Subject: Small steel-string guitar for our shops

Hello,

We run a chain of music shops and teaching rooms. Our smaller adult players find full-size instruments awkward on the knee, so we want a small-bodied acoustic guitar with six steel strings and no electronics. We would take 400 a year.

Most buyers play with their fingers, some with a pick, and they rarely go above the tenth fret. They want a neck no wider than 50 mm at the nut, at least 50 mm between the outer strings at the bridge, and strings no more than 3 mm above the twelfth fret. It should tune finely and stay there. Some will want to hang it on a strap.

It must fit the case we already stock, which is 1,100 mm long, 400 mm wide and 140 mm deep inside, and weigh no more than 2 kg. We will sell it with ordinary ball-end light strings, 0.30 to 1.35 mm. Some players will fit a medium set, which pulls 845 N in all at pitch, and leave it at pitch for years. The guitar will live in heated homes, with dry winters and damp summers. Our dealers must be able to correct the neck's bow in either direction with the strings on.

Please use no bone, shell or other animal material in the visible parts; customers ask about it.

The maker is a small woodworking shop with routers. It can bend sheet wood in one direction only, and it has few hands for fitting work. We need a works cost of about 600 euros, so please spend money where the player will hear or feel it.

Regards,
Purchasing

## Design

**What the case and the strings leave me**

The case sets the outline and the strings set the structure. A full-size body about 400 mm wide would fill the case wall to wall, so I draw the lower bout at 362 mm, the waist at 214 and the upper bout at 261, on a body 492 mm long. The body is 108 mm deep at the tail. The back slopes 2.5 degrees, which leaves about 86 mm at the neck. The bridge pins stand nearly 18 mm above the top, so the case sees 126 mm of its 140.

I take a 647.7 mm scale. The neck can meet the body at fret 12 or fret 14. Players stop at about the tenth fret, so 12 is enough. On this body, 14 would lengthen the guitar by 35 mm and push the saddle 35 mm towards the waist, away from the widest and freest part of the top. Fret 12 it is.

Three tuners go on each side of the head. Six in a row at the same 40 mm pitch would add 120 x cos 15° = 116 mm. The guitar is 983 mm long over its strap pin, so that would leave 1 mm in the case.

The main load is 845 N along the strings, which cross the saddle up to 13 mm above the top. The bridge therefore tries to roll forward with 845 x 0.013 = 11 N·m, for years.

**A top that moves but does not fold**

The top is spruce, 2.8 mm thick, in two matched halves. Straight cross bars would be simple to fit, but they add nothing lengthwise, and that is where the bridge rolls. A strip of top as wide as the bridge has a second moment of only 162 x 2.8³/12 = 296 mm⁴. I use two crossed spruce braces, 7 x 14 mm, whose lower legs run under the bridge's wings. Even at the bottom of its scallop, about 9 mm high, each leg has 7 x 9³/12 = 425 mm⁴. The scallops take stiffness out of the lower bout, where the top should move. The braces are half-lapped, and a 2 mm cap closes the open lap.

Two tone bars stiffen the top behind the bridge. A 19 mm high transverse bar and a thin cross-grain graft support the end of the fingerboard. A 3 mm maple plate under the pins takes the strings' ball ends, which would chew spruce.

Dry winters shrink the plates across the grain. A flat plate has no slack to give, so both are arched: the top to 12 m radius, the back to 4.6 m. A double dome would be stiffer, but the shop bends sheet one way only. The arch runs across the grain alone, and the braces' routed feet hold it.

Back and sides are mahogany, 2.5 and 2.3 mm. Rosewood would cost more and, on about 0.65 litre of wood at 300 kg/m³ extra, add 0.2 kg. That would use up most of the weight margin. Maple binding covers the plates' end grain. Its rebate leaves only 0.8 mm of side, so it is cut after the lining is glued behind.

**The neck, its joint and its bow**

The neck is one piece of mahogany, 44.5 mm wide at the nut. The strings spread from 37 mm there to 57.2 mm at the saddle. With the fingerboard it is 21 mm deep at the nut. The weakest section lies under the nut, where there is no fingerboard and only 15 mm of wood. The strings pass about 14 mm above its centroid, so it carries 845 x 0.014 = 12 N·m. Treated as a half ellipse 44.5 x 15 mm, it sees about 11 MPa. That is modest along the grain, where mahogany breaks at about 75 MPa. The head, however, leans back 15 degrees in the same plank, so its grain runs out, and a fall on the head is the greater danger. It stays open: a scarfed head, whose grain follows its own slope, would have to be drawn and drop-tested.

For the bow I buy a two-way rod, 320 mm long and 6 x 9 mm. Adjusting it at the head would need a pocket beside that weakest section. I turn it from the soundhole instead: a 4 mm ball-end key passes through a 6 mm hole in the transverse bar and a slot in the neck block.

A bolted joint would come apart more easily. I choose a glued, tapered dovetail because it draws the heel against the sides as it goes down and needs no clamping or hardware. The price is that resetting the neck later means steaming the joint open. With few hands for fitting, the flanks must also fit straight off the router, which trial joints have to show.

With no lengthwise dome, a straight fret plane would run into the bridge. I put a 0.2 degree slope into the fingerboard, so the neck joint stays square. The plane of the fret tops then passes about 0.3 mm over the 9 mm bridge.

Fingerboard, headplate and bridge are dark rosewood. Ebony wears well too, but it costs more. Nut and saddle are phenolic laminate and the markers pearl acrylic, which keeps bone and shell out. The saddle slot is turned 3 degrees, so the bass string is 5 mm longer than the scale and the treble 2 mm, because fretting stretches a string sharp.

**What the shop does and what it buys**

At 400 a year I want router programs and simple jigs. The plates are cut 3 mm oversize, sprung to their arch and routed to the rim after gluing. Sides and bindings are bent hot, with no arc tighter than 69 mm. Braces are routed lying on their sides. Blocks are sawn to profile, then milled. The neck is milled in several holdings. The fingerboard is routed, then slotted with a 0.6 mm saw. Pickguard and markers are cut flat.

Kerfed lining, rope purfling, the broad rosette ring, fret wire, 18:1 tuners, rod, pins and strings are bought. The lining bends cold, which saves fitting time.

**Order of work**

The sides stand in an outside mould and receive the blocks, the tail graft and the top linings. The top goes on with its rosette and braces already fitted, and is trimmed and rebated. Then come the back linings and the braced back, trimmed likewise, then purfling and binding. Meanwhile the rod is laid in the neck, and the bound, fretted fingerboard closes its channel. Body and neck are varnished with gluing faces and fingerboard masked before the dovetail goes home. Bridge, pickguard, nut, saddle, strap pin, tuners and strings follow.

**Check against the brief**

- Case: met; 983 x 362 x 126 mm over pins and strap pin, in 1,100 x 400 x 140.
- Mass: met; about 1.7 kg of the 2 allowed.
- Neck width and string spread: met; 44.5 mm (at most 50) and 57.2 mm (at least 50).
- Frets: met; the twelfth lies at the body's edge, two beyond the tenth.
- String height at fret 12: 2.2 mm bass and 1.6 treble with the neck straight. I estimate just under 2.6 and 2.0 at pitch; to be tested.
- 845 N for years: the neck's stress is low, but that in the top's braces and the bridge's glue joint has still to be worked out, and creep of top and neck is to be tested.
- Bow, either way, strings on: the key has a path and the rod works both ways. I expect a quarter turn to be enough; to be tested. The key clears the graft by only about 0.4 mm; a shallow groove in the graft would give it room.
- Tuning: one button turn moves the post 20 degrees, and the worm should hold by friction; to be tested.
- Strap: met with one pin at the tail; the other end ties round the head.
- Dry and damp homes: arch, binding and varnish are there for this; to be tested.
- No animal material in visible parts: met.
- 600 euros: not costed; bought parts, wood and shop hours must be priced before release. Mahogany, rosewood instead of ebony, single-curved plates and bought strip all serve it.

design.py (build123d, millimetres) builds the pieces and their assembly, and ends with product, the parts list, where each made piece names the folder of its shop programs. Part 1 of 2:

FILE: design.py
"""Small-body 12-fret steel-string guitar. X points to the treble side, Y to the head, and Z out of the top, whose crest is Z = 0.
Top, back and rim have their origin at the tail, neck and fingerboard at the body joint, the bridge between the pins."""
import math
from functools import cache

from build123d import *


LEAN, LIFT = 18, 33.1

# Body. Half the outline from the tail's centre: a straight, then an arc's radius and angle.
OUTLINE = [(32, 320, 9), (0, 115, 68), (0, 185, 48), (49, 69, -58), (27, 95, 26), (0, 81, 72), (0, 150, 15)]
DEPTH, BACK_TILT = 108, 2.5  # at the tail; the body is shallower at the neck
TOP_R, BACK_R = 12000, 4600  # both plates are arched across the grain only, not domed lengthwise
TOP_T, BACK_T, SIDE_T = 2.8, 2.5, 2.3
BINDING_T, BINDING_H, BINDING_R, PURFLING_W, INLAY_T = 1.5, 6, 1, 3.5, 1
OVERHANG = 3  # the plates are glued on so much too large; then their edges and the bindings' rebates are routed
HOLE_Y, HOLE_D = 335, 94
RINGS = [(51, 1.4), (59, 4.9), (66, 1.4)]  # rosette: middle radius, width
RING_ARC, GLUE_GAP = 350, 0.05  # the rings' ends lie under the fingerboard
LINING_T, LINING_H, KERF_PITCH, KERF_W, KERF_WEB = 6.5, 15, 7, 1, 0.8  # stock kerfed lining, which bends cold on its web
BLOCK_W, NECK_BLOCK_T, TAIL_BLOCK_T, BLOCK_CHAMFER = 60, 36, 18, 8
GRAFT_W = 12  # end graft
END_PIN_Z, END_PIN_SEAT, END_SCREW, END_CLEAR, END_PILOT = -54, 9, (3.5, 25), 4, 2.5  # strap pin on a wood screw
GUARD_T = 0.5
GUARD = [(49, 37), (61, 29), (81, 7), (93, -19), (100, -50), (102, -80), (98, -100), (86, -113), (58, -118), (30, -113), (18, -100), (15, -80), (16.5, -59)]  # from the soundhole's centre

# Bracing. A profile's row: place along the brace, height, hollow of the span before it. All of it
TUCK, TUCK_PLAY = 3.5, 0.2  # brace ends let into the linings
X_Y, X_ANGLE, X_W, X_H = 226, 45, 7, 14  # the lower legs run under the bridge's wings to its rear corners
X_PROFILE = [(-144, TUCK, 0), (-131, TUCK, 0), (-85, X_H, 2.5), (-35, X_H, 0), (35, X_H, 0), (170, 12, 4), (216, TUCK, 2), (228, TUCK, 0)]
CAP = (36, X_W, 2)
BAR_Y, BAR_W, KEY_WAY, KEY_Z = 399, 11, 6, -10  # the rod's ball-end key slants down under the graft to a hole in the bar
BAR_PROFILE = [(-126, TUCK, 0), (-116, TUCK, 0), (-70, 19, 3.5), (70, 19, 0), (116, TUCK, 3.5), (126, TUCK, 0)]
TONE_W, TONE_ANGLE, TONE_AT = 6, -14, [(14, 99), (-20, 65)]
TONE_PROFILE = [(-110, 2.5, 0), (-60, 12, 2), (50, 12, 4), (110, 2.5, 2)]
FINGER_W, FINGER_AT = 6, (95, 160)  # from the crossing, along the lower legs
FINGER_PROFILE = [(0, 4, 0), (15, 8, 0), (60, 2.5, 1.2)]
HOLE_BRACE, HOLE_BRACE_AT = (80, 10, 3), (56, 352)
BOARD_GRAFT, BOARD_GRAFT_Y = (170, 28, 2.5), 425
PLATE_Y, PLATE_W, PLATE_T = (-17.5, 27.5), 168, 3
BACK_BRACES = [(350, 16, 10), (316, 16, 10), (210, 8, 15), (250, 8, 15)]  # length, width, height, from the tail
BACK_RAMP, BACK_FLAT = 50, 14
BAY, SEAM_STRIP, LAST_STRIP = 82, (18, 40.5, 2), (18, 56, 2)  # between back braces; cross-grain offcuts cover the seam, two to a bay

# Neck
SCALE, FRETS, JOINT_FRET = 647.7, 18, 12
NUT_W, JOINT_W, NUT_T = 44.5, 55.5, 5
BOARD_T, BOARD_R, BOARD_END, EDGE_T = 6, 406, -110, 1.5  # thickness at the nut
NECK_SET = 0.2  # the frets' plane rises to clear the bridge; the slope is in the fingerboard, not in the neck joint
FRET_W, FRET_H, FRET_BEVEL, TANG_W, TANG_H, BARB_W = 2.5, 1, 35, 0.55, 1.5, 0.9  # standard fret wire
SLOT_W, SLOT_H = 0.6, 1.8  # the standard sawn fret slot, its floor following the radius
MARKED, MARKER, OCTAVE_MARKER, OCTAVE_X = (3, 5, 7, 9, 15), (6, 7), (10, 5), 15
MARKER_T, MARKER_PLAY = 1.5, 0.15  # black glue fills the play
DOT_D, DOT_Z = 2, 2.8  # side dots in the bass edge
NECK_D = (15, 17.5)  # wood under the fingerboard at the nut and at the heel
HEEL_H, HEEL_W, HEEL_OUT, HEEL_R, CAP_T = 79, 24, 20.5, 40, 2.5
HOLLOW = [(90, 16, 20.5), (75, 19.5, 23), (60, 24.2, 29), (45, 27.7, 33), (30, 27.5, 28), (15, 27, 20.3)]  # round the heel's hollow: angle, half width, depth
TENON_L, TENON_H, TENON_W, TENON_TAPER, DOVETAIL, TENON_R = 16, 60, 36, 6, 14, 8
TOP_NOTCH = (40, 18)  # round the tenon, under the fingerboard
HEAD_ANGLE, HEAD_L, HEAD_T, HEAD_W, SHOULDER, HEADPLATE_T = 15, 157.5, 13.5, (58, 69), 11, 1.5
HEAD_FLAT, HEAD_SOLID = 12, 28  # along the head: its back is flat from the first, and the carving has run out at the second
# Where the neck flares into the head: distance from the nut, depth of the spine, half width, depth of the curve
FLARE = [(5, 15.1, 22.7, 14.6), (10, 15.6, 24.7, 13.2), (15, 16.7, 28.5, 11.5), (20, 18.8, 33.5, 10.5), (25, 22, 39.5, 11), (30, 26, 46, 13), (35, 31, 53, 16)]
POSTS = [(19.5, 43), (20, 83), (20.5, 123)]
BUSH_CLEAR = 9  # in the headplate, under the bushings' flanges

# Two-way truss rod, turned through the soundhole
TRUSS_ROD_L = 320  # length over all
TRUSS_ROD_W = 6  # width
TRUSS_ROD_H = 9  # height
TRUSS_ROD_BAR = 3  # thickness of the flat bar, on the fingerboard's side
TRUSS_ROD_D = 5  # threaded rod
TRUSS_ROD_BLOCK = 10  # length of an end block
TRUSS_ROD_NUT_L = 14  # length of the key barrel
TRUSS_ROD_NUT_D = 7  # diameter of the key barrel
TRUSS_ROD_KEY = 4  # hexagon key
ROD_PLAY = 0.2  # in its channel

# Open-back tuner, 18:1: post 6 in a pressed bushing 8.5, two wood screws 2 x 10
RATIO, MODULE, WORM_D, WORM_Z = 18, 0.7, 5, -5.5  # worm and wheel behind the head
POST_D, POST_H, EYE_Z, BUSH_D, BUSH_L = 6, 25, 20.5, 8.5, 8
BASE_W, BASE_T, LUG_T, SHAFT_D = 16, 1.2, 1.5, 3.6
SCREW_Y, SCREW_D, SCREW_L, PILOT_D, PILOT_L = (-11.5, 16.5), 2, 10, 1.4, 10
BUTTON_T, BUTTON_X, BUTTON_TURN, LOBE_D, LOBE_AT = 4.4, 25.5, 54, 9, [(-5, -1), (0, 2), (5, -1)]  # a button of three lobes

# Bridge and strings
BRIDGE_Y, BRIDGE_L, BRIDGE_W, BRIDGE_H, WING_T, WING_X = 4, 162, 30, 9, 3.5, (41, 58)
SADDLE_L, SADDLE_T, SADDLE_FLOOR, SADDLE_TOP, SADDLE_CREST = 74, 3.2, 3, 13, -8.5  # its crest lies to the bass side; sanding its foot sets the action
SADDLE_ROUND, SETBACK, SADDLE_ANGLE = 1.5, 3.5, 3  # compensation: 5 at the bass string, 2 at the treble
PIN_Y, PIN_HEAD = 152.5, 7.5
PIN_D, PIN_TAPER, PIN_L, PIN_CLEAR = 5.4, 3, 22, 5.3  # standard 3 degree bridge pin, and its clear holes in top and plate
PIN_PROUD = 1.2  # its collar stands clear, so that the taper seats in a hole 0.06 over size
RAMP_W, RAMP_H, RAMP_END = 2, 3, 5  # string ramps: width, depth at the pin hole, where they run out behind the saddle
SPREAD, NUT_SPREAD = 57.2, 37
GAUGES, PULL = (1.35, 1.07, 0.81, 0.61, 0.41, 0.3), 845  # light strings from the bass side; rated pull, that of a medium set
NUT_H, NUT_FLOOR, NUT_FALL, NUT_ROUND = 8.2, 7.3, 10, 2
NUT_SLOTS = [round(gauge + 0.1, 2) for gauge in GAUGES]
NUT_SAW = 0.4  # the slots' round floors keep a flat as wide as the saw

TIGHT, PUSH_FIT = 0.09, 0.02  # what is pressed into wood, and the saddle, are so much larger than their seats

TREBLE, BASS = 1, -1
MIN_Z = (Align.CENTER, Align.CENTER, Align.MIN)
MAX_Z = (Align.CENTER, Align.CENTER, Align.MAX)
MIN_Y = (Align.CENTER, Align.MIN)


def tan(degrees):
    return math.tan(math.radians(degrees))


def sag(x, radius=BOARD_R):
    return radius - math.sqrt(radius**2 - x**2)


@cache
def half(inset):
    """The treble half of the body's outline, drawn in by inset."""
    with BuildSketch() as face:
        with BuildLine():
            point, way = Vector(0, inset), Vector(1, 0)
            for straight, radius, angle in OUTLINE:
                if straight:
                    point = Line(point, point + way * straight) @ 1
                arc = JernArc(point, way, radius - inset * math.copysign(1, angle), angle)
                point, way = arc @ 1, arc % 1
            Polyline(point, (0, point.Y), (0, inset))
        make_face()
    return face.sketch


BODY_L = half(0).vertices().sort_by(Axis.Y)[-1].Y
NUT_Y = SCALE * (1 - 2 ** (-JOINT_FRET / 12))
FRET_Y = [NUT_Y - SCALE * (1 - 2 ** (-n / 12)) for n in range(FRETS + 1)]
SPACE_Y = {n: (FRET_Y[n] + FRET_Y[n - 1]) / 2 for n in range(1, FRETS + 1)}
NECK_TAPER = math.degrees(math.atan((JOINT_W - NUT_W) / 2 / NUT_Y))
ROD_Z = -(TRUSS_ROD_H + TRUSS_ROD_BAR) / 2 - ROD_PLAY
ROD_Y = -TENON_L  # the rod's barrel is flush with the tenon's end
TENON_GAP = TENON_W / 2 - (TENON_L - SIDE_T) * tan(DOVETAIL) + 0.3  # half the opening in the sides, at the top
# The truss rod's channel and the room for its key barrel: where each ends, length, width, depth
CHANNEL = [(TRUSS_ROD_L + 3, TRUSS_ROD_L + 8, TRUSS_ROD_W + ROD_PLAY, TRUSS_ROD_H + ROD_PLAY), (TRUSS_ROD_NUT_L + 3, 22, TRUSS_ROD_NUT_D + 0.6, TRUSS_ROD_H + 1)]
CHANNEL_R = 2.1
WORM_Y = (RATIO * MODULE + WORM_D) / 2
STRING_AT = [k / 5 - 0.5 for k in range(6)]
PIN_AT = [(SPREAD * k, 0) for k in STRING_AT]
BAY_Y = [SIDE_T + TAIL_BLOCK_T + BAY * (k + 0.5) + sum(b[1] for b in BACK_BRACES[:k]) for k in range(4)]
BACK_BRACE_Y = [y + (BAY + b[1]) / 2 for y, b in zip(BAY_Y, BACK_BRACES)]
GRAFT_REBATES = (-BINDING_H - GLUE_GAP, BINDING_H + GLUE_GAP + BINDING_T * tan(BACK_TILT) - DEPTH)  # their floors
RING_Z = [-sag(radius + width / 2, TOP_R) - INLAY_T for radius, width in RINGS]  # the grooves' floors

TOP, BACK = Rot(0, 180, 0), Location((0, 0, -DEPTH), (BACK_TILT, 0, 0))  # on each plate's outside, Z into the body
HEAD = Location((0, NUT_Y + NUT_T, 0), (-HEAD_ANGLE, 0, 0))  # on the head's face, under the headplate
CROWN = Location((0, NUT_Y, BOARD_T), (-NECK_SET, 0, 0))  # on the fingerboard's middle, at the nut
SADDLE = Location((0, BODY_L + NUT_Y - SCALE - SETBACK - PIN_Y, SADDLE_FLOOR), (0, 0, SADDLE_ANGLE))
X_LEGS = [Location((0, X_Y, -TOP_T), (0, 0, side * X_ANGLE - 90)) for side in (1, -1)]  # X runs down the lower leg
TOP_TUCKS = [(X_LEGS[0], X_W), (X_LEGS[1], X_W), (Pos(0, BAR_Y), BAR_W)]
BACK_TUCKS = [(BACK * Pos(0, y), b[1]) for y, b in zip(BACK_BRACE_Y, BACK_BRACES)]
POST_AT = [(-x, y) for x, y in POSTS] + POSTS[::-1]  # from the bass string to the treble
MARKER_AT = [(0, SPACE_Y[n]) for n in MARKED]
OCTAVE_AT = [(side * OCTAVE_X, SPACE_Y[12]) for side in (-1, 1)]
DOT_Y = sorted([SPACE_Y[n] for n in MARKED] + [SPACE_Y[12] - 3, SPACE_Y[12] + 3])


def half_width(y):
    return NUT_W / 2 + (NUT_Y - y) * tan(NECK_TAPER)


def board_t(y):
    return BOARD_T + (NUT_Y - y) * tan(NECK_SET)


def whole(inset):
    return half(inset) + mirror(half(inset), Plane.YZ, mode=Mode.PRIVATE)


def arch(plate, radius, lift):
    """All that lies more than lift inside a plate's arched outside."""
    with BuildPart() as room:
        with BuildSketch(Plane(plate * Plane.XZ.offset(BODY_L).location)):
            with Locations((0, radius)):
                Circle(radius - lift)
            Rectangle(400, 300, mode=Mode.INTERSECT)
        extrude(amount=-3 * BODY_L)
    return room.part


def under_top(lift):
    return arch(TOP, TOP_R, lift)


def above_back(lift):
    return arch(BACK, BACK_R, lift)


def band(inset, thickness, tail=0, neck=0):
    """A strip that follows the outline, from x = tail round to x = neck."""
    with BuildSketch() as strip:
        add(half(inset))
        add(half(inset + thickness), mode=Mode.SUBTRACT)
        for y, x in ((0, tail), (BODY_L, neck)):
            if x:
                with Locations((0, y)):
                    Rectangle(2 * x, 40, mode=Mode.SUBTRACT)
    return strip.sketch


def layer(outline, inside, lift, height):
    """An outline's share of a layer that follows the top's or the back's arch."""
    with BuildPart() as wood:
        extrude(outline, DEPTH + 2, dir=(0, 0, 1), both=True)
        add(inside(lift), mode=Mode.INTERSECT)
        add(inside(lift + height), mode=Mode.SUBTRACT)
    return wood.part


def handed(strip, hand):
    return strip if hand == TREBLE else mirror(strip, Plane.YZ)


def make_top():
    """Two bookmatched halves, joined edge to edge and sprung over the arched braces."""
    with BuildPart() as top:
        add(layer(whole(BINDING_T), under_top, 0, TOP_T))
        with BuildSketch() as ledge:  # for the purfling
            add(whole(0))
            add(whole(BINDING_T + PURFLING_W), mode=Mode.SUBTRACT)
        add(layer(ledge.sketch, under_top, -1, INLAY_T + 1), mode=Mode.SUBTRACT)
        for (radius, width), z in zip(RINGS, RING_Z):  # grooves for the rosette
            with BuildSketch(Plane((0, HOLE_Y, z))):
                Circle(radius + width / 2 + GLUE_GAP)
                Circle(radius - width / 2 - GLUE_GAP, mode=Mode.SUBTRACT)
            extrude(amount=TOP_T, mode=Mode.SUBTRACT)
        with BuildSketch():
            with Locations((0, HOLE_Y)):
                Circle(HOLE_D / 2)
            with Locations((0, BODY_L)):
                RectangleRounded(TOP_NOTCH[0], 2 * TOP_NOTCH[1], 3.5)
            with Locations((0, PIN_Y)), Locations(*PIN_AT):
                Circle(PIN_CLEAR / 2)
        extrude(amount=2 * TOP_T, both=True, mode=Mode.SUBTRACT)
    return top.part


def make_back():
    """Two bookmatched halves, joined edge to edge and sprung over the arched braces."""
    return layer(whole(BINDING_T), above_back, 0, BACK_T)


def opening_corners():
    low = TENON_GAP - TENON_H * tan(TENON_TAPER)
    return [(TENON_GAP, 0), (-TENON_GAP, 0), (-low, -TENON_H), (low, -TENON_H)]


def make_side(hand):
    """It reaches from plate to plate, and has a rebate for the binding at each edge."""
    with BuildPart() as side:
        extrude(band(0, SIDE_T, tail=GRAFT_W / 2), DEPTH, dir=(0, 0, -1))
        for inside, plate_t in ((under_top, TOP_T), (above_back, BACK_T)):
            add(inside(plate_t), mode=Mode.INTERSECT)
            add(layer(band(-1, BINDING_T + 1), inside, 0, BINDING_H + GLUE_GAP), mode=Mode.SUBTRACT)
        with BuildSketch(Plane.XZ.offset(-BODY_L)):
            Polygon(*opening_corners(), align=None)
        extrude(amount=2 * SIDE_T, both=True, mode=Mode.SUBTRACT)
    return handed(side.part, hand)


def make_end_graft():
    with BuildPart() as graft:
        with BuildSketch():
            with Locations((0, -TOP_T)):
                Rectangle(GRAFT_W, DEPTH - TOP_T - BACK_T - SIDE_T * tan(BACK_TILT), align=(Align.CENTER, Align.MAX))
            with Locations((0, END_PIN_Z)):
                Circle(END_CLEAR / 2, mode=Mode.SUBTRACT)
        extrude(amount=-SIDE_T)
        with Locations((0, GRAFT_REBATES[0] + BINDING_H / 2), (0, GRAFT_REBATES[1] - BINDING_H / 2)):
            Box(GRAFT_W, BINDING_H, BINDING_T, align=MAX_Z, mode=Mode.SUBTRACT)
    return graft.part


def binding(inside, neck, hand):
    with BuildPart() as strip:
        add(layer(band(0, BINDING_T, neck=neck), inside, 0, BINDING_H))
        foot, wall = inside(BINDING_H), half(BINDING_T)
        fillet([e for e in strip.edges() if foot.distance_to(e @ 0.5) > BINDING_H - 1 and wall.distance_to((*tuple(e @ 0.5)[:2], 0)) > BINDING_T - 0.1], BINDING_R)
    return handed(strip.part, hand)


def make_top_binding(hand):
    return binding(under_top, TENON_GAP, hand)


def make_back_binding(hand):
    return binding(above_back, 0, hand)


def make_ring(k):
    radius, width = RINGS[k]
    with BuildPart() as ring:
        with BuildSketch(Plane.XZ):
            with Locations((radius, 0)):
                Rectangle(width, INLAY_T)
        revolve(axis=Axis.Z, revolution_arc=RING_ARC)
    return ring.part


def block_corners(y0, y1, origin=0):
    """A block seen from the side, between the top and the sloping back."""
    floor = [(y, (origin + y) * tan(BACK_TILT) + BACK_T + sag(BLOCK_W / 2, BACK_R) + 0.01 - DEPTH) for y in (y0, y1)]
    top = -TOP_T - sag(BLOCK_W / 2, TOP_R)
    return [(y0, top), *floor, (y1, top)]


TAIL_BLOCK = block_corners(SIDE_T, SIDE_T + TAIL_BLOCK_T)
NECK_BLOCK = block_corners(-SIDE_T - NECK_BLOCK_T, -SIDE_T, BODY_L)


def block(corners, inner):
    with BuildPart() as wood:
        with BuildSketch(Plane.YZ):
            Polygon(*corners, align=None)
        extrude(amount=BLOCK_W / 2, both=True)
        chamfer(wood.edges().filter_by(Axis.Z).group_by(Axis.Y)[inner], BLOCK_CHAMFER)
    return wood.part


def dovetail_end(play):
    """The tapered dovetail at its wide end. The socket has play behind and under the tenon and none on its flanks, which draw the heel against the sides."""
    wide = TENON_W / 2 + play * tan(DOVETAIL)
    with BuildSketch() as end:
        corners = [(wide + z * tan(TENON_TAPER), z) for z in (-TENON_H - 2 * play, 20)]
        Polygon(*corners, *[(-x, z) for x, z in corners[::-1]], align=None)
        fillet(end.vertices().group_by(Axis.Y)[0], TENON_R)
    return end.sketch


def dovetail(play):
    with BuildPart() as tail:
        with BuildSketch(Plane.XZ.offset(TENON_L + play)):
            add(dovetail_end(play))
        extrude(amount=-TENON_L - play, taper=DOVETAIL)
        split(bisect_by=Plane.XY, keep=Keep.BOTTOM)
    return tail.part


def make_neck_block():
    with BuildPart() as wood:
        add(block(NECK_BLOCK, 0))
        add(dovetail(1), mode=Mode.SUBTRACT)
        with BuildSketch(Plane.XZ):  # the rod key's way, too narrow for the rod to slide into
            SlotCenterToCenter(-ROD_Z - KEY_Z, KEY_WAY, rotation=90)
        extrude(amount=2 * NECK_BLOCK_T, mode=Mode.SUBTRACT)
    return wood.part


def make_tail_block():
    with BuildPart() as wood:
        add(block(TAIL_BLOCK, -1))
        with Locations(Location((0, 0, END_PIN_Z), (-90, 0, 0))):
            Cylinder(END_PILOT / 2, 2 * TAIL_BLOCK_T, align=MIN_Z, mode=Mode.SUBTRACT)
    return wood.part


def brace(profile, width, radius):
    # It lies on its side: X along it, Y away from its gluing face, which is arched to the radius. Rectangular in section
    foot = [Vector(x, sag(x, radius)) for x, _, _ in profile]
    ridge = [point + (0, height) for point, (_, height, _) in zip(foot, profile)]
    with BuildPart() as wood:
        with BuildSketch():
            with BuildLine():
                for a, b, (_, _, hollow) in zip(ridge, ridge[1:], profile[1:]):
                    SagittaArc(a, b, -hollow) if hollow else Line(a, b)
                Line(ridge[0], foot[0])
                Line(ridge[-1], foot[-1])
                RadiusArc(foot[0], foot[-1], -radius)
            make_face()
        extrude(amount=width / 2, both=True)
    return wood.part


def top_radius(angle):
    """Of the top's underside, along a line at that angle to X."""
    return TOP_R / math.cos(math.radians(angle)) ** 2


def make_x_brace(open_side):
    """Half-lapped at the crossing: the notch opens to the gluing face (-1) or away from it (1)."""
    with BuildPart() as wood:
        add(brace(X_PROFILE, X_W, top_radius(X_ANGLE)))
        with BuildSketch():
            with Locations((0, X_H / 2 + open_side * X_H / 2)):
                Rectangle(X_W + 2 * GLUE_GAP, X_H)
            with Locations((0, X_H / 2 + open_side)), GridLocations(X_W - 2, 0, 2, 1):
                Circle(1.7)  # room for the cutter in the corners
        extrude(amount=X_W, both=True, mode=Mode.SUBTRACT)
    return wood.part


def make_transverse_bar():
    with BuildPart() as wood:
        add(brace(BAR_PROFILE, BAR_W, TOP_R))
        with Locations((0, -KEY_Z - TOP_T)):  # the rod key's way
            Cylinder(KEY_WAY / 2, BAR_W, mode=Mode.SUBTRACT)
    return wood.part


def make_tone_bar():
    return brace(TONE_PROFILE, TONE_W, top_radius(TONE_ANGLE))


def make_finger_brace():
    return brace(FINGER_PROFILE, FINGER_W, top_radius(X_ANGLE))


def make_back_brace(k):
    length, width, height = BACK_BRACES[k]
    flat = length / 2 - BACK_FLAT
    ridge, hollow = flat - BACK_RAMP, (height - TUCK) / 4
    profile = [(-length / 2, TUCK, 0), (-flat, TUCK, 0), (-ridge, height, hollow), (ridge, height, 0), (flat, TUCK, hollow), (length / 2, TUCK, 0)]
    return brace(profile, width, BACK_R)


def slat(length, width, thickness):
    with BuildPart() as wood:
        Box(length, width, thickness, align=MAX_Z)
    return wood.part


def make_crossing_cap():
    return slat(*CAP)


def make_soundhole_brace():
    return slat(*HOLE_BRACE)


def make_fingerboard_graft():
    with BuildPart() as graft:
        add(slat(*BOARD_GRAFT))
        add(under_top(0), mode=Mode.INTERSECT)
    return graft.part


def make_seam_strip():
    return slat(*SEAM_STRIP)


def make_upper_seam_strip():
    return slat(*LAST_STRIP)


def make_bridge_plate():
    edge = X_W / 2 / math.cos(math.radians(X_ANGLE)) + GLUE_GAP
    corners = [(PLATE_W / 2, PLATE_Y[0]), (PLATE_W / 2, X_Y - PIN_Y - (PLATE_W / 2 + edge) / tan(X_ANGLE)), ((X_Y - PIN_Y - PLATE_Y[1]) * tan(X_ANGLE) - edge, PLATE_Y[1])]
    with BuildPart() as plate:
        with BuildSketch():
            Polygon(*corners, *[(-x, y) for x, y in corners[::-1]], align=None)
            with Locations(*PIN_AT):
                Circle(PIN_CLEAR / 2, mode=Mode.SUBTRACT)
        extrude(amount=-PLATE_T)
        add(under_top(0), mode=Mode.INTERSECT)
    return plate.part


def guard_outline():
    with BuildSketch() as outline:
        with BuildLine():
            Spline(*GUARD)
            RadiusArc(GUARD[0], GUARD[-1], RINGS[1][0] + RINGS[1][1] / 2)
        make_face()
    return outline.sketch

def make_pickguard():
    return layer(guard_outline(), under_top, -GUARD_T, GUARD_T)


def neck_section(place, width, depth):
    """A C-shaped section, its spine at the place's origin and its straight legs along Z."""
    side = [(width, depth + 26), (width, depth + 8), (width, depth), (0.99 * width, 0.78 * depth), (0.72 * width, 0.32 * depth), (0.3 * width, 0)]
    with BuildSketch(place * Rot(90, 0, 0)) as section:
        with BuildLine():
            curve = BSpline(side + [(-x, y) for x, y in side[::-1]], [0, 0, 0, *range(10), 9, 9, 9], 3)
            Line(curve @ 0, curve @ 1)
        make_face()
    return section.sketch


def heel_end():
    return neck_section(Location((0, HEEL_OUT, -HEEL_H), (90, 0, 0)), HEEL_W / 2, HEEL_OUT)


@cache
def carving():
    """The neck's carved back in stretches: up the heel, round its hollow, along the shaft, and flaring into the head."""
    hollow = Pos(0, HEEL_OUT + HEEL_R, -NECK_D[1] - HEEL_R)
    heel = [heel_end()] + [neck_section(hollow * Rot(angle, 0, 0) * Pos(0, 0, HEEL_R), width, depth) for angle, width, depth in HOLLOW]
    shaft = [neck_section(Pos(0, y, -depth), half_width(y), depth) for y, depth in ((hollow.position.Y, NECK_D[1]), (NUT_Y, NECK_D[0]))]
    flare = [neck_section(Pos(0, NUT_Y + y, -spine), width, depth) for y, spine, width, depth in FLARE]
    stretches = []
    for sections in (heel[:5], heel[4:] + shaft[:1], shaft, shaft[1:] + flare[:4], flare[3:]):
        with BuildPart() as stretch:
            loft(sections)
        stretches.append(stretch.part)
    return stretches


def head_half_width(along):
    return (HEAD_W[0] + (HEAD_W[1] - HEAD_W[0]) * (along - SHOULDER) / (HEAD_L - SHOULDER)) / 2


def head_corners(start):
    return [(side * head_half_width(y), y) for side, y in ((1, start), (1, HEAD_L), (-1, HEAD_L), (-1, start))]


@cache
def make_neck():
    face = Plane(HEAD)
    with BuildPart() as neck:
        add(carving())
        with BuildSketch(Plane.YZ.offset(-HEAD_W[1])):  # the blank from the side
            head = [(HEAD * Pos(0, y, z)).position for y, z in ((HEAD_FLAT, -40), (HEAD_FLAT, -HEAD_T), (HEAD_SOLID, -HEAD_T), (HEAD_SOLID, 0), (0, 0))]
            Polygon((0, 0), (0, -DEPTH), (NUT_Y, -DEPTH), *[(p.Y, p.Z) for p in head], align=None)
        extrude(amount=2 * HEAD_W[1], mode=Mode.INTERSECT)
        with BuildSketch(face):  # the head's straight edges
            Rectangle(4 * JOINT_W, HEAD_L, align=MIN_Y)
            Polygon(*head_corners(0), align=None, mode=Mode.SUBTRACT)
        extrude(amount=2 * HEAD_T, both=True, mode=Mode.SUBTRACT)
        with BuildSketch(face):
            Polygon(*head_corners(HEAD_SOLID), align=None)
            with Locations(*POST_AT):
                Circle(BUSH_D / 2, mode=Mode.SUBTRACT)
        extrude(amount=-HEAD_T)
        with Locations(*[HEAD * Pos(x, y + dy, -HEAD_T) for x, y in POST_AT for dy in SCREW_Y]):
            Cylinder(PILOT_D / 2, PILOT_L, align=MIN_Z, mode=Mode.SUBTRACT)
        add(dovetail(0))
        for y, length, width, depth in CHANNEL:
            with BuildSketch():
                with Locations((0, ROD_Y + y)):
                    RectangleRounded(width, length, CHANNEL_R, align=(Align.CENTER, Align.MAX))
            extrude(amount=-depth, mode=Mode.SUBTRACT)
    return neck.part


def make_heel_cap():
    with BuildPart() as cap:
        extrude(heel_end(), CAP_T, dir=(0, 0, -1))
        split(bisect_by=Plane.XZ, keep=Keep.BOTTOM)
    return cap.part


def make_headplate():
    with BuildPart() as plate:
        with BuildSketch():
            with BuildLine():
                Polyline(*head_corners(SHOULDER))
                for side in (1, -1):
                    ThreePointArc(*[(side * width, y - NUT_T) for y, _, width, _ in FLARE[:2]], (side * HEAD_W[0] / 2, SHOULDER))
                Line((FLARE[0][2], 0), (-FLARE[0][2], 0))
            make_face()
            with Locations(*POST_AT):
                Circle(BUSH_CLEAR / 2, mode=Mode.SUBTRACT)
        extrude(amount=HEADPLATE_T)
    return plate.part


def arched(width, height, crest=0):
    """An outline that stands on y = 0, its upper edge at the fingerboard's radius."""
    with BuildSketch() as outline:
        Rectangle(width, 2 * height, align=MIN_Y)
        with Locations((crest, height - BOARD_R)):
            Circle(BOARD_R, mode=Mode.INTERSECT)
    return outline.sketch


def diamond(size, play=0):
    with BuildSketch() as outline:
        Polygon((size[0] / 2, 0), (0, size[1] / 2), (-size[0] / 2, 0), (0, -size[1] / 2), align=None)
        fillet(outline.vertices(), 0.5)
        if play:
            offset(amount=play)
    return outline.sketch


def make_fingerboard():
    start = BOARD_END + EDGE_T
    with BuildPart() as board:
        with BuildSketch():
            Polygon(*[(side * (half_width(y) - EDGE_T), y) for side, y in ((1, start), (1, NUT_Y), (-1, NUT_Y), (-1, start))], align=None)
        extrude(amount=2 * BOARD_T)
        with BuildSketch(Plane(CROWN * Plane.XZ.offset(-1).location)):
            with Locations((0, -BOARD_R)):
                Circle(BOARD_R)
        extrude(amount=SCALE, mode=Mode.INTERSECT)
        with BuildSketch(*[Plane.XZ.offset(-y).shift_origin((0, y, board_t(y) - SLOT_H)) for y in FRET_Y[1:]]):
            Rectangle(2 * JOINT_W, 2 * BOARD_T)
            with Locations((0, -BOARD_R)):
                Circle(BOARD_R, mode=Mode.SUBTRACT)
        extrude(amount=SLOT_W / 2, both=True, mode=Mode.SUBTRACT)
        for size, places in ((MARKER, MARKER_AT), (OCTAVE_MARKER, OCTAVE_AT)):
            with BuildSketch(*[Plane((x, y, board_t(y) - sag(x) - MARKER_T)) for x, y in places]):
                add(diamond(size, MARKER_PLAY))
            extrude(amount=2 * MARKER_T, mode=Mode.SUBTRACT)
    return board.part


def make_marker(size):
    with BuildPart() as marker:
        extrude(diamond(size), -MARKER_T, dir=(0, 0, 1))
    return marker.part


def make_board_binding(dots=()):
    """It lies on its side: X from the nut along the fingerboard's edge, Y up."""
    length = NUT_Y - BOARD_END - EDGE_T
    with BuildPart() as binding:
        with BuildSketch():
            Polygon((0, 0), (length, 0), (length, board_t(BOARD_END) - sag(half_width(BOARD_END))), (0, BOARD_T - sag(NUT_W / 2)), align=None)
            for y in dots:
                with Locations((NUT_Y - y, DOT_Z)):
                    Circle(DOT_D / 2, mode=Mode.SUBTRACT)
        extrude(amount=EDGE_T / 2, both=True)
    return binding.part


def make_end_binding():
    with BuildPart() as binding:
        extrude(arched(2 * half_width(BOARD_END), board_t(BOARD_END)), EDGE_T, dir=(0, 0, -1))
    return binding.part


def bone_blank(outline, corner, top, thickness):
    with BuildPart() as blank:
        with BuildSketch(Plane.XY.offset(top)) as face:
            add(outline)
            fillet([v for v in face.vertices() if v.Y > 1], corner)
        extrude(amount=-thickness)
    return blank.part


def nut_blank():
    return bone_blank(arched(NUT_W, NUT_H), NUT_ROUND + 1, 0, NUT_T)


def make_nut():
    with BuildPart() as nut:
        add(nut_blank())
        fillet(nut.faces().sort_by(Axis.Z)[0].edges().filter_by_position(Axis.Y, 1, 2 * NUT_H), NUT_ROUND)
        for k, width in zip(STRING_AT, NUT_SLOTS):  # the slots fall towards the head
            with BuildSketch(Location((NUT_SPREAD * k, NUT_FLOOR - sag(NUT_SPREAD * k)), (-NUT_FALL, 0, 0))):
                RectangleRounded(width, 4, (width - NUT_SAW) / 2, align=MIN_Y) if width > NUT_SAW else Rectangle(width, 4, align=MIN_Y)
            extrude(amount=2 * NUT_T, both=True, mode=Mode.SUBTRACT)
    return nut.part


def bridge_profile():
    crown = (WING_X[0], BRIDGE_H - sag(WING_X[0]))
    with BuildSketch() as profile:
        with BuildLine():
            foot = TangentArc((0, 0), (BRIDGE_L / 2, -sag(BRIDGE_L / 2, TOP_R)), tangent=(1, 0))
            Polyline(foot @ 1, (BRIDGE_L / 2, WING_T), (WING_X[1], WING_T))
            TangentArc((WING_X[1], WING_T), crown, tangent=(-1, 0))
            TangentArc((0, BRIDGE_H), crown, tangent=(1, 0))
            mirror(about=Plane.YZ)
        make_face()
    return profile.sketch


def saddle_slot():
    with BuildSketch() as slot:
        SlotOverall(SADDLE_L + 0.2, SADDLE_T - PUSH_FIT)
    return slot.sketch


def collar_z(x):
    return BRIDGE_H - sag(x) + PIN_PROUD


def pin_r(depth):
    return PIN_D / 2 - depth * tan(PIN_TAPER / 2)


def ramp(x):
    """A string's ramp, as (y, z): its foot at the pin hole's wall, and where it runs out behind the saddle."""
    face = BRIDGE_H - sag(x)
    return Vector(pin_r(PIN_PROUD + RAMP_H), face - RAMP_H), Vector(SADDLE.position.Y + x * tan(SADDLE_ANGLE) - RAMP_END, face)


def make_bridge():
    with BuildPart() as bridge:
        with BuildSketch(Plane.XZ.offset(-BRIDGE_Y)):
            add(bridge_profile())
        extrude(amount=BRIDGE_W / 2, both=True)
        with BuildSketch(SADDLE):
            add(saddle_slot())
        extrude(amount=BRIDGE_H, mode=Mode.SUBTRACT)
        for x, y in PIN_AT:  # seats for standard 3 degree bridge pins
            with Locations((x, y, collar_z(x))):
                Cone(pin_r(PIN_L), PIN_D / 2, PIN_L, align=MAX_Z, mode=Mode.SUBTRACT)
            foot, end = ramp(x)
            with BuildSketch(Plane((x, foot.X, foot.Y), x_dir=(-1, 0, 0), z_dir=(0, end.X - foot.X, RAMP_H)).offset(-1)):
                with Locations((0, RAMP_H)):
                    SlotOverall(2 * RAMP_H, RAMP_W, rotation=90)
            extrude(amount=(end - foot).length + 2, mode=Mode.SUBTRACT)
    return bridge.part


def saddle_blank():
    return bone_blank(arched(SADDLE_L, SADDLE_TOP - SADDLE_FLOOR, SADDLE_CREST), SADDLE_ROUND + 0.5, SADDLE_T / 2, SADDLE_T)


def make_saddle():
    with BuildPart() as saddle:
        add(saddle_blank())
        fillet(saddle.edges().filter_by(Plane.XY).filter_by_position(Axis.Y, 1, SADDLE_TOP), SADDLE_ROUND)
    return saddle.part


# Bought parts
@cache
def lining(inside, plate_t, *tucks):
    """Its web is glued to the side; it is sanded level with the side's edge and notched for the braces' ends."""
    web = Wire(half(SIDE_T + KERF_WEB).edges().filter_by_position(Axis.X, 1, BODY_L))
    with BuildSketch() as kerfed:
        add(band(SIDE_T, LINING_T, BLOCK_W / 2, BLOCK_W / 2))
        spots = [s / web.length for s in range(BLOCK_W // 2 + KERF_PITCH, int(web.length) - BLOCK_W // 2 - KERF_W, KERF_PITCH)]
        with Locations(*[Plane(web @ t, x_dir=web % t, z_dir=(0, 0, 1)).location for t in spots]):
            Rectangle(KERF_W, LINING_T, align=MIN_Y, mode=Mode.SUBTRACT)
    with BuildPart() as notches:
        for place, width in tucks:
            with Locations(place):
                Box(BODY_L, width + 2 * TUCK_PLAY, 2 * LINING_H)
        add(inside(plate_t + TUCK), mode=Mode.SUBTRACT)
    return layer(kerfed.sketch, inside, plate_t, LINING_H) - notches.part


def make_top_lining(hand):
    return handed(lining(under_top, TOP_T, *TOP_TUCKS), hand)


def make_back_lining(hand):
    return handed(lining(above_back, BACK_T, *BACK_TUCKS), hand)


def make_purfling(hand):
    return handed(layer(band(BINDING_T, PURFLING_W, neck=TOP_NOTCH[0] / 2), under_top, 0, INLAY_T), hand)


def make_fret(n):
    """Its crown overhangs the binding and is bevelled at the ends; its tang ends inside the binding."""
    # Its barbs bite 0.15 into each wall of the slot; they are drawn lower
    reach, barb, axis = half_width(FRET_Y[n]) - 0.4, (SLOT_W + TIGHT) / 2, Axis((0, 0, -BOARD_R), (0, 1, 0))
    tang = [(TANG_W / 2, 0), (TANG_W / 2, -0.4), (barb, -0.4), (barb, -1.1), (TANG_W / 2, -TANG_H)]
    with BuildPart() as fret:
        with BuildSketch(Plane.YZ):
            with BuildLine():
                ThreePointArc((-FRET_W / 2, 0), (0, FRET_H), (FRET_W / 2, 0))
                Line((-FRET_W / 2, 0), (FRET_W / 2, 0))
            make_face()
        revolve(axis=axis, revolution_arc=math.degrees((reach + 1) / BOARD_R))
        split(bisect_by=Plane((reach, 0, -sag(reach)), z_dir=(1, 0, tan(FRET_BEVEL))), keep=Keep.BOTTOM)
        with BuildSketch(Plane.YZ):
            Polygon(*tang, *[(-y, z) for y, z in tang[::-1]], align=None)
        revolve(axis=axis, revolution_arc=math.degrees((reach - EDGE_T) / BOARD_R))
        mirror(about=Plane.YZ)
    return fret.part


def turned(*points):
    with BuildPart() as part:
        with BuildSketch(Plane.XZ):
            Polygon(*points, align=None)
        revolve(axis=Axis.Z)
    return part.part


def make_side_dot():
    return turned((0, -EDGE_T / 2), (DOT_D / 2, -EDGE_T / 2), (DOT_D / 2, EDGE_T / 2), (0, EDGE_T / 2))


def make_bridge_pin():
    with BuildPart() as pin:
        add(turned((0, -PIN_L), (pin_r(PIN_L) + TIGHT / 2, -PIN_L), (pin_r(0) + TIGHT / 2, 0), (3.1, 0), (3.1, 0.8), (2.2, 1.4), (0, 1.4)))
        with Locations((0, 0, 3.7)):
            Sphere(PIN_HEAD / 2)
        with Locations((0, 0.5, 1.2)):  # the string's groove runs out through the collar
            Box(2, PIN_D, PIN_L + 2, align=(Align.CENTER, Align.MIN, Align.MAX), mode=Mode.SUBTRACT)
    return pin.part


def make_ball_end():
    return turned((0.8, -1.25), (2, -1.25), (2, -0.7), (1.4, 0), (2, 0.7), (2, 1.25), (0.8, 1.25))


def make_end_pin():
    bore, head, seat = END_CLEAR / 2, END_SCREW[0], END_PIN_SEAT
    with BuildPart() as pin:
        add(turned((bore, 0), (6, 0), (6, 1.5), (3.8, 3), (3.8, 5.5), (6.5, 7), (6.5, seat + 0.5), (head, seat + 0.5), (head, seat), (bore, seat - head + bore)))
        fillet(pin.faces().sort_by(Axis.Z)[-1].outer_wire().edges(), 2)
    return pin.part


def make_truss_rod_bar():
    axis = (TRUSS_ROD_H - TRUSS_ROD_BAR) / 2  # the rod's height
    start = TRUSS_ROD_NUT_L + 0.3
    with BuildPart() as bar:
        with Locations((start, 0, TRUSS_ROD_H - TRUSS_ROD_BAR)):
            Box(TRUSS_ROD_L - start, TRUSS_ROD_W, TRUSS_ROD_BAR, align=(Align.MIN, Align.CENTER, Align.MIN))
        with Locations((start + TRUSS_ROD_BLOCK / 2, 0, TRUSS_ROD_H / 2), (TRUSS_ROD_L - TRUSS_ROD_BLOCK / 2, 0, TRUSS_ROD_H / 2)):
            Box(TRUSS_ROD_BLOCK, TRUSS_ROD_W, TRUSS_ROD_H)  # end blocks, welded on, threaded right and left
        with Locations(Location((TRUSS_ROD_L / 2, 0, axis), (0, 90, 0))):
            Cylinder(TRUSS_ROD_D / 2 + 0.03, TRUSS_ROD_L - 4, mode=Mode.SUBTRACT)
    return bar.part


def make_truss_rod_rod():
    with BuildPart() as rod:
        with BuildSketch(Plane.YZ):
            Circle(TRUSS_ROD_NUT_D / 2)
        extrude(amount=TRUSS_ROD_NUT_L)
        chamfer(rod.edges(), 0.4)
        with BuildSketch(Plane.YZ):
            RegularPolygon(TRUSS_ROD_KEY / 2, 6, major_radius=False)
        extrude(amount=TRUSS_ROD_NUT_L - 6, mode=Mode.SUBTRACT)  # key socket
        with Locations(Location((TRUSS_ROD_NUT_L - 1, 0, 0), (0, 90, 0))):
            Cylinder(TRUSS_ROD_D / 2, TRUSS_ROD_L - TRUSS_ROD_NUT_L - 2, align=(Align.CENTER, Align.CENTER, Align.MIN))
    return rod.part.moved(Location((0, 0, (TRUSS_ROD_H - TRUSS_ROD_BAR) / 2)))


def make_tuner_base():
    """The head's back lies on z = 0, and the post stands at the origin."""
    with BuildPart() as base:
        with BuildSketch():
            with Locations((0, sum(SCREW_Y) / 2)):
                RectangleRounded(BASE_W, 22, 1.5)
                SlotCenterToCenter(SCREW_Y[1] - SCREW_Y[0], 7, rotation=90)
            Circle(POST_D / 2 + 0.05, mode=Mode.SUBTRACT)
        extrude(amount=-BASE_T)
        with BuildSketch(Plane.YZ.offset(BASE_W / 2 - LUG_T), Plane.YZ.offset(-BASE_W / 2)):  # lugs for the worm
            with Locations((WORM_Y, 0)):
                Rectangle(6, -WORM_Z, align=(Align.CENTER, Align.MAX))
            with Locations((WORM_Y, WORM_Z)):
                Circle(3)
                Circle(SHAFT_D / 2 + 0.05, mode=Mode.SUBTRACT)
        extrude(amount=LUG_T)
        with Locations(*[Location((0, y, -BASE_T), (180, 0, 0)) for y in SCREW_Y]):
            CounterSinkHole(SCREW_D / 2 + 0.1, SCREW_D, BASE_T, 90)
    return base.part


def make_tuner_post():
    with BuildPart() as post:
        r = POST_D / 2
        add(turned((0, WORM_Z + 2), (r, WORM_Z + 2), (r, EYE_Z - 3), (r - 0.7, EYE_Z - 1), (r - 0.7, EYE_Z + 1), (r, EYE_Z + 2.2), (r, POST_H), (0, POST_H)))
        fillet(post.edges().sort_by(Axis.Z)[-1], 2)
        with Locations((0, 0, WORM_Z)):  # square seat for the wheel, and the screw head that keeps it
            Box(3.5, 3.5, 4)
        with Locations((0, 0, WORM_Z - 2)):
            Cylinder(r, 1.5, align=MAX_Z)
        with Locations((0, 0, WORM_Z - 3.5)):
            Box(POST_D, 0.8, 1.6, mode=Mode.SUBTRACT)
        with Locations((0, 0, EYE_Z)):
            Cylinder(0.9, 2 * POST_D, rotation=(0, 90, 0), mode=Mode.SUBTRACT)
    return post.part


def make_tuner_wheel():
    r = RATIO * MODULE / 2
    with BuildPart() as wheel:
        with BuildSketch(Plane.XY.offset(WORM_Z)):
            Circle(r - 1.2 * MODULE)
            with PolarLocations(r, RATIO, start_angle=90):
                Polygon((-1, -0.55), (0, -0.48), (MODULE, -0.17), (MODULE, 0.17), (0, 0.48), (-1, 0.55), align=None)
            Rectangle(3.5, 3.5, mode=Mode.SUBTRACT)
        extrude(amount=2, both=True)
    return wheel.part


def make_tuner_button():
    """Button, shaft and single-start worm, along Z."""
    lead, root, tip, inside = math.pi * MODULE, WORM_D / 2 - 1.2 * MODULE, WORM_D / 2 + MODULE, BASE_W / 2 - LUG_T - 0.1
    with BuildPart() as button:
        with BuildSketch(Plane.XZ):
            Polygon(*[(r, z - 2.5 * lead) for r, z in ((root - 0.2, -0.85), (tip, -0.2), (tip, 0.2), (root - 0.2, 0.85))], align=None)
        sweep(path=Edge.make_helix(lead, 5 * lead, root, center=(0, 0, -2.5 * lead)), is_frenet=True)
        r = SHAFT_D / 2
        add(turned((0, -BASE_W / 2 - 0.5), (r, -BASE_W / 2 - 0.5), (r, -inside), (root, -inside), (root, inside), (r, inside), (r, BASE_W / 2 + 0.1),
                   (2.8, BASE_W / 2 + 0.1), (2.8, BASE_W / 2 + 2), (r, BASE_W / 2 + 3), (r, BUTTON_X - 8), (2.2, BUTTON_X - 7), (2.2, BUTTON_X - 3), (0, BUTTON_X - 3)))
        with BuildPart() as bean:
            with BuildSketch(Plane.YZ):
                with Locations((0, BUTTON_X)), Locations(*LOBE_AT):
                    Circle(LOBE_D / 2)
                offset(amount=2)  # the lobes blend into each other
                offset(amount=-2)
            extrude(amount=BUTTON_T / 2, both=True)
            fillet(bean.edges().filter_by(Plane.YZ), 1.8)
    return button.part


def make_tuner_bushing():
    with BuildPart() as bushing:
        with BuildSketch():
            RegularPolygon(5.25, 6, major_radius=False)
        extrude(amount=1.8)
        chamfer(bushing.faces().sort_by(Axis.Z)[-1].edges(), 0.7)
        Cylinder((BUSH_D + TIGHT) / 2, BUSH_L, align=MAX_Z)  # its serrations, 8.8 across, bite into the wood; drawn plain
        Cylinder(POST_D / 2 + 0.05, 3 * BUSH_L, mode=Mode.SUBTRACT)
    return bushing.part


def make_wood_screw(d, length):
    with BuildPart() as screw:
        add(turned((0, -length), (0.05 * d, -length), (d / 2, 1.2 * d - length), (d / 2, -d / 2), (d, 0), (0, 0)))
        Box(2 * d, d / 4, d / 2, mode=Mode.SUBTRACT)
    return screw.part


if __name__ == "__main__":
    POSE = Location((0, 0, LIFT), (90 - LEAN, 0, 0))
    UPRIGHT, HANGING = Rot(90, 0, 0), Rot(-90, 0, 0)
    joint, pins = POSE * Pos(0, BODY_L), POSE * Pos(0, PIN_Y)
    under, on_back, head = POSE * Pos(0, 0, -TOP_T), POSE * BACK * Pos(0, 0, BACK_T), joint * HEAD

    rings = [POSE * Location((0, HOLE_Y, z + INLAY_T / 2), (0, 0, 270 - RING_ARC / 2)) for z in RING_Z]
    edges = [joint * Location((side * (NUT_W - EDGE_T) / 2, NUT_Y, 0), (0, 0, side * NECK_TAPER - 90)) * UPRIGHT for side in (-1, 1)]
    tuners = [head * Pos(x, y, -HEAD_T) for x, y in POST_AT]
    worms = [t * Location((0, WORM_Y, WORM_Z), (BUTTON_TURN, math.copysign(90, x), -90)) for t, (x, _) in zip(tuners, POST_AT)]
    frets = [joint * Pos(0, y, board_t(y)) for y in FRET_Y]
    rod = joint * Location((0, ROD_Y, -TRUSS_ROD_H - ROD_PLAY), (0, 0, 90))
    ball_y, ball_z = pin_r(BRIDGE_H + TOP_T + PLATE_T) + 2, -TOP_T - PLATE_T - 2
    base, post, wheel, button, bushing, screw = make_tuner_base(), make_tuner_post(), make_tuner_wheel(), make_tuner_button(), make_tuner_bushing(), make_wood_screw(SCREW_D, SCREW_L)

    def on_underside(place):
        """A place in the plan, laid against the top's arched underside."""
        x, y, _ = place.position
        return under * Location((x, y, -sag(x, TOP_R)), (0, math.degrees(x / TOP_R), 0)) * Rot(*place.orientation)

    fingers = [on_underside(leg * Location((x, s * (X_W / 2 + GLUE_GAP)), (0, 0, s * 90))) for leg, s in zip(X_LEGS, (1, -1)) for x in FINGER_AT]
    assembly = Compound(children=[
        POSE * make_top(),  # Top-1
        POSE * make_back(),  # Back-1
        POSE * make_side(TREBLE),  # Treble side-1
        POSE * make_side(BASS),  # Bass side-1
        joint * make_neck_block(),  # Neck block-1
        POSE * make_tail_block(),  # Tail block-1
        POSE * UPRIGHT * make_end_graft(),  # End graft-1
        POSE * make_top_lining(TREBLE),  # Treble top lining-1
        POSE * make_top_lining(BASS),  # Bass top lining-1
        POSE * make_back_lining(TREBLE),  # Treble back lining-1
        POSE * make_back_lining(BASS),  # Bass back lining-1
        POSE * make_top_binding(TREBLE),  # Treble top binding-1
        POSE * make_top_binding(BASS),  # Bass top binding-1
        POSE * make_back_binding(TREBLE),  # Treble back binding-1
        POSE * make_back_binding(BASS),  # Bass back binding-1
        POSE * make_purfling(TREBLE),  # Treble purfling-1
        POSE * make_purfling(BASS),  # Bass purfling-1
        rings[0] * make_ring(0),  # Inner rosette ring-1
        rings[1] * make_ring(1),  # Broad rosette ring-1
        rings[2] * make_ring(2),  # Outer rosette ring-1
        POSE * X_LEGS[0] * HANGING * make_x_brace(1),  # First X brace-1
        POSE * X_LEGS[1] * HANGING * make_x_brace(-1),  # Second X brace-1
        POSE * X_LEGS[0] * Pos(0, 0, -X_H - sag(X_PROFILE[3][0], top_radius(X_ANGLE))) * make_crossing_cap(),  # Crossing cap-1
        under * Pos(0, BAR_Y) * HANGING * make_transverse_bar(),  # Transverse bar-1
        *[on_underside(Location(place, (0, 0, TONE_ANGLE))) * HANGING * make_tone_bar() for place in TONE_AT],  # Tone bar
        *[place * HANGING * make_finger_brace() for place in fingers],  # Finger brace
        *[on_underside(Location((s * HOLE_BRACE_AT[0], HOLE_BRACE_AT[1]), (0, 0, 90))) * make_soundhole_brace() for s in (1, -1)],  # Soundhole brace
        under * Pos(0, BOARD_GRAFT_Y) * make_fingerboard_graft(),  # Fingerboard graft-1
        under * Pos(0, PIN_Y) * make_bridge_plate(),  # Bridge plate-1
        on_back * Pos(0, BACK_BRACE_Y[0]) * UPRIGHT * make_back_brace(0),  # Lower back brace-1
        on_back * Pos(0, BACK_BRACE_Y[1]) * UPRIGHT * make_back_brace(1),  # Middle back brace-1
        on_back * Pos(0, BACK_BRACE_Y[2]) * UPRIGHT * make_back_brace(2),  # Waist back brace-1
        on_back * Pos(0, BACK_BRACE_Y[3]) * UPRIGHT * make_back_brace(3),  # Upper back brace-1
        *[on_back * Pos(0, y + s * SEAM_STRIP[1] / 2, SEAM_STRIP[2]) * make_seam_strip() for y in BAY_Y for s in (-1, 1)],  # Seam strip
        on_back * Pos(0, BACK_BRACE_Y[3] + (BACK_BRACES[3][1] + LAST_STRIP[1] + 1) / 2, LAST_STRIP[2]) * make_upper_seam_strip(),  # Upper seam strip-1
        joint * make_neck(),  # Neck-1
        joint * make_heel_cap(),  # Heel cap-1
        head * make_headplate(),  # Headplate-1
        joint * make_fingerboard(),  # Fingerboard-1
        edges[0] * make_board_binding(DOT_Y),  # Bass board binding-1
        edges[1] * make_board_binding(),  # Treble board binding-1
        joint * Pos(0, BOARD_END) * UPRIGHT * make_end_binding(),  # End binding-1
        *[joint * Pos(x, y, board_t(y)) * make_marker(MARKER) for x, y in MARKER_AT],  # Marker
        *[joint * Pos(x, y, board_t(y) - sag(x)) * make_marker(OCTAVE_MARKER) for x, y in OCTAVE_AT],  # Octave marker
        *[edges[0] * Pos(NUT_Y - y, DOT_Z) * make_side_dot() for y in DOT_Y],  # Side dot
        frets[1] * make_fret(1),  # Fret 1-1
        frets[2] * make_fret(2),  # Fret 2-1
        frets[3] * make_fret(3),  # Fret 3-1
        frets[4] * make_fret(4),  # Fret 4-1
        frets[5] * make_fret(5),  # Fret 5-1
        frets[6] * make_fret(6),  # Fret 6-1
        frets[7] * make_fret(7),  # Fret 7-1
        frets[8] * make_fret(8),  # Fret 8-1
        frets[9] * make_fret(9),  # Fret 9-1
        frets[10] * make_fret(10),  # Fret 10-1
        frets[11] * make_fret(11),  # Fret 11-1
        frets[12] * make_fret(12),  # Fret 12-1
        frets[13] * make_fret(13),  # Fret 13-1
        frets[14] * make_fret(14),  # Fret 14-1
        frets[15] * make_fret(15),  # Fret 15-1
        frets[16] * make_fret(16),  # Fret 16-1
        frets[17] * make_fret(17),  # Fret 17-1
        frets[18] * make_fret(18),  # Fret 18-1
        joint * Pos(0, NUT_Y) * UPRIGHT * make_nut(),  # Nut-1
        rod * make_truss_rod_bar(),  # Truss rod bar-1
        rod * make_truss_rod_rod(),  # Truss rod screw-1
        pins * make_bridge(),  # Bridge-1
        pins * SADDLE * UPRIGHT * make_saddle(),  # Saddle-1
        POSE * Pos(0, HOLE_Y) * make_pickguard(),  # Pickguard-1
        *[pins * Pos(x, y, collar_z(x)) * make_bridge_pin() for x, y in PIN_AT],  # Bridge pin
        *[pins * Location((x, ball_y, ball_z), (0, 90, 0)) * make_ball_end() for x, _ in PIN_AT],  # Ball end
        POSE * Pos(0, 0, END_PIN_Z) * UPRIGHT * make_end_pin(),  # End pin-1
        POSE * Pos(0, -END_PIN_SEAT, END_PIN_Z) * UPRIGHT * make_wood_screw(*END_SCREW),  # End pin screw-1
        *[t * base for t in tuners],  # Tuner base
        *[t * Rot(0, 0, BUTTON_TURN / RATIO) * post for t in tuners],  # Tuner post
        *[t * Rot(0, 0, BUTTON_TURN / RATIO) * wheel for t in tuners],  # Tuner wheel
        *[w * button for w in worms],  # Tuner button
        *[t * Pos(0, 0, HEAD_T + HEADPLATE_T) * bushing for t in tuners],  # Tuner bushing
        *[t * Location((0, y, -BASE_T), (180, 0, 0)) * screw for t in tuners for y in SCREW_Y],  # Tuner screw
    ])

    def at(place, *point):
        return list((place * Pos(*point)).position)

    def way(place, *direction):
        return list((Vector(at(place, *direction)) - place.position).normalized())

    def copies(name, count):
        return [f"{name}-{k + 1}" for k in range(count)]

    def made(material, finish, *names):
        return {name: {"folder": name.lower().replace(" ", "_"), "material": material, "finish": finish} for name in names}

    def bought(name, material, finish, grams):
        return {"bought": name, "material": material, "finish": finish, "grams": grams}

    def put(direction, travel, *names):
        return {"put": list(names), "from": direction, "travel": travel}

    def glued(names, *onto):
        return [[a, b, "glue"] for a in names for b in onto]

    def string(k):
        """From its ball end up the pin's groove and the ramp, over saddle and nut, and twice round its post."""
        d, x, xn, inward = GAUGES[k], PIN_AT[k][0], NUT_SPREAD * STRING_AT[k], -math.copysign(1, POST_AT[k][0])
        saddle = Vector(at(pins * SADDLE, x, 0, SADDLE_TOP - SADDLE_FLOOR - sag(x - SADDLE_CREST) + d / 2))
        nut = Vector(at(joint, xn, NUT_Y, NUT_FLOOR - sag(xn) + d / 2))
        leaves = Vector(at(joint, xn, NUT_Y + NUT_T, NUT_FLOOR - sag(xn) + d / 2 - NUT_T * tan(NUT_FALL)))
        r = POST_D / 2 - 0.3 + d / 2
        turns = [(inward * math.cos(q * math.pi / 2), math.sin(q * math.pi / 2), EYE_Z - (8 - q) * d / 4) for q in range(9)]
        wound = [[f"post {k + 1}", at(tuners[k], r * c, r * s, z), way(tuners[k], -inward * s, inward * c, 0)] for c, s, z in turns]
        span, lead = list((nut - saddle).normalized()), list((Vector(wound[0][1]) - leaves).normalized())
        foot = ramp(x)[0]
        bend = Vector(at(pins, x, foot.X, foot.Y + 0.7 * d + 0.3))
        shoulder = saddle + Vector(way(POSE, 0, -1, -0.3)) * 0.6 * (SADDLE_ROUND + d / 2)
        rise = list((shoulder - bend).normalized())
        path = [(at(pins, x, ball_y, ball_z), way(POSE, 0, -1, 0.5)), (at(pins, x, 1.6, ball_z + 3), out), (at(pins, x, 1.6, foot.Y - 1), out),
                (list(bend), rise), (list(shoulder), rise), (list(saddle), span), (list(nut), span), (list(leaves), lead)]
        return {"d": d, "finish": "bronze" if k < 4 else "steel", "through": [["guitar", *p] for p in path] + [["guitar", wound[0][1], lead]] + wound[1:]}

    out, into, to_head, to_tail, treble, to_bass = [way(POSE, *v) for v in ((0, 0, 1), (0, 0, -1), (0, 1, 0), (0, -1, 0), (1, 0, 0), (-1, 0, 0))]
    SIX, TUNER, ROD = range(1, 7), "open-back guitar tuning machine 18:1, post 6 x 25, bushing 8.5, set of 3 left and 3 right", f"two-way truss rod {TRUSS_ROD_L} mm, 6 x 9, hexagon key 4"
    EBONY = "#1a1412 wood"
    SIDES, BLOCKS, X_BRACES = ["Treble side-1", "Bass side-1"], ["Neck block-1", "Tail block-1"], ["First X brace-1", "Second X brace-1"]
    TOP_LININGS, BACK_LININGS, TOP_BINDINGS, BACK_BINDINGS, PURFLINGS = [
        [f"Treble {name}-1", f"Bass {name}-1"] for name in ("top lining", "back lining", "top binding", "back binding", "purfling")]
    ROSETTE = [f"{name} rosette ring-1" for name in ("Inner", "Broad", "Outer")]
    BACK_BARS = [f"{name} back brace-1" for name in ("Lower", "Middle", "Waist", "Upper")]
    STRIPS = copies("Seam strip", 8) + ["Upper seam strip-1"]
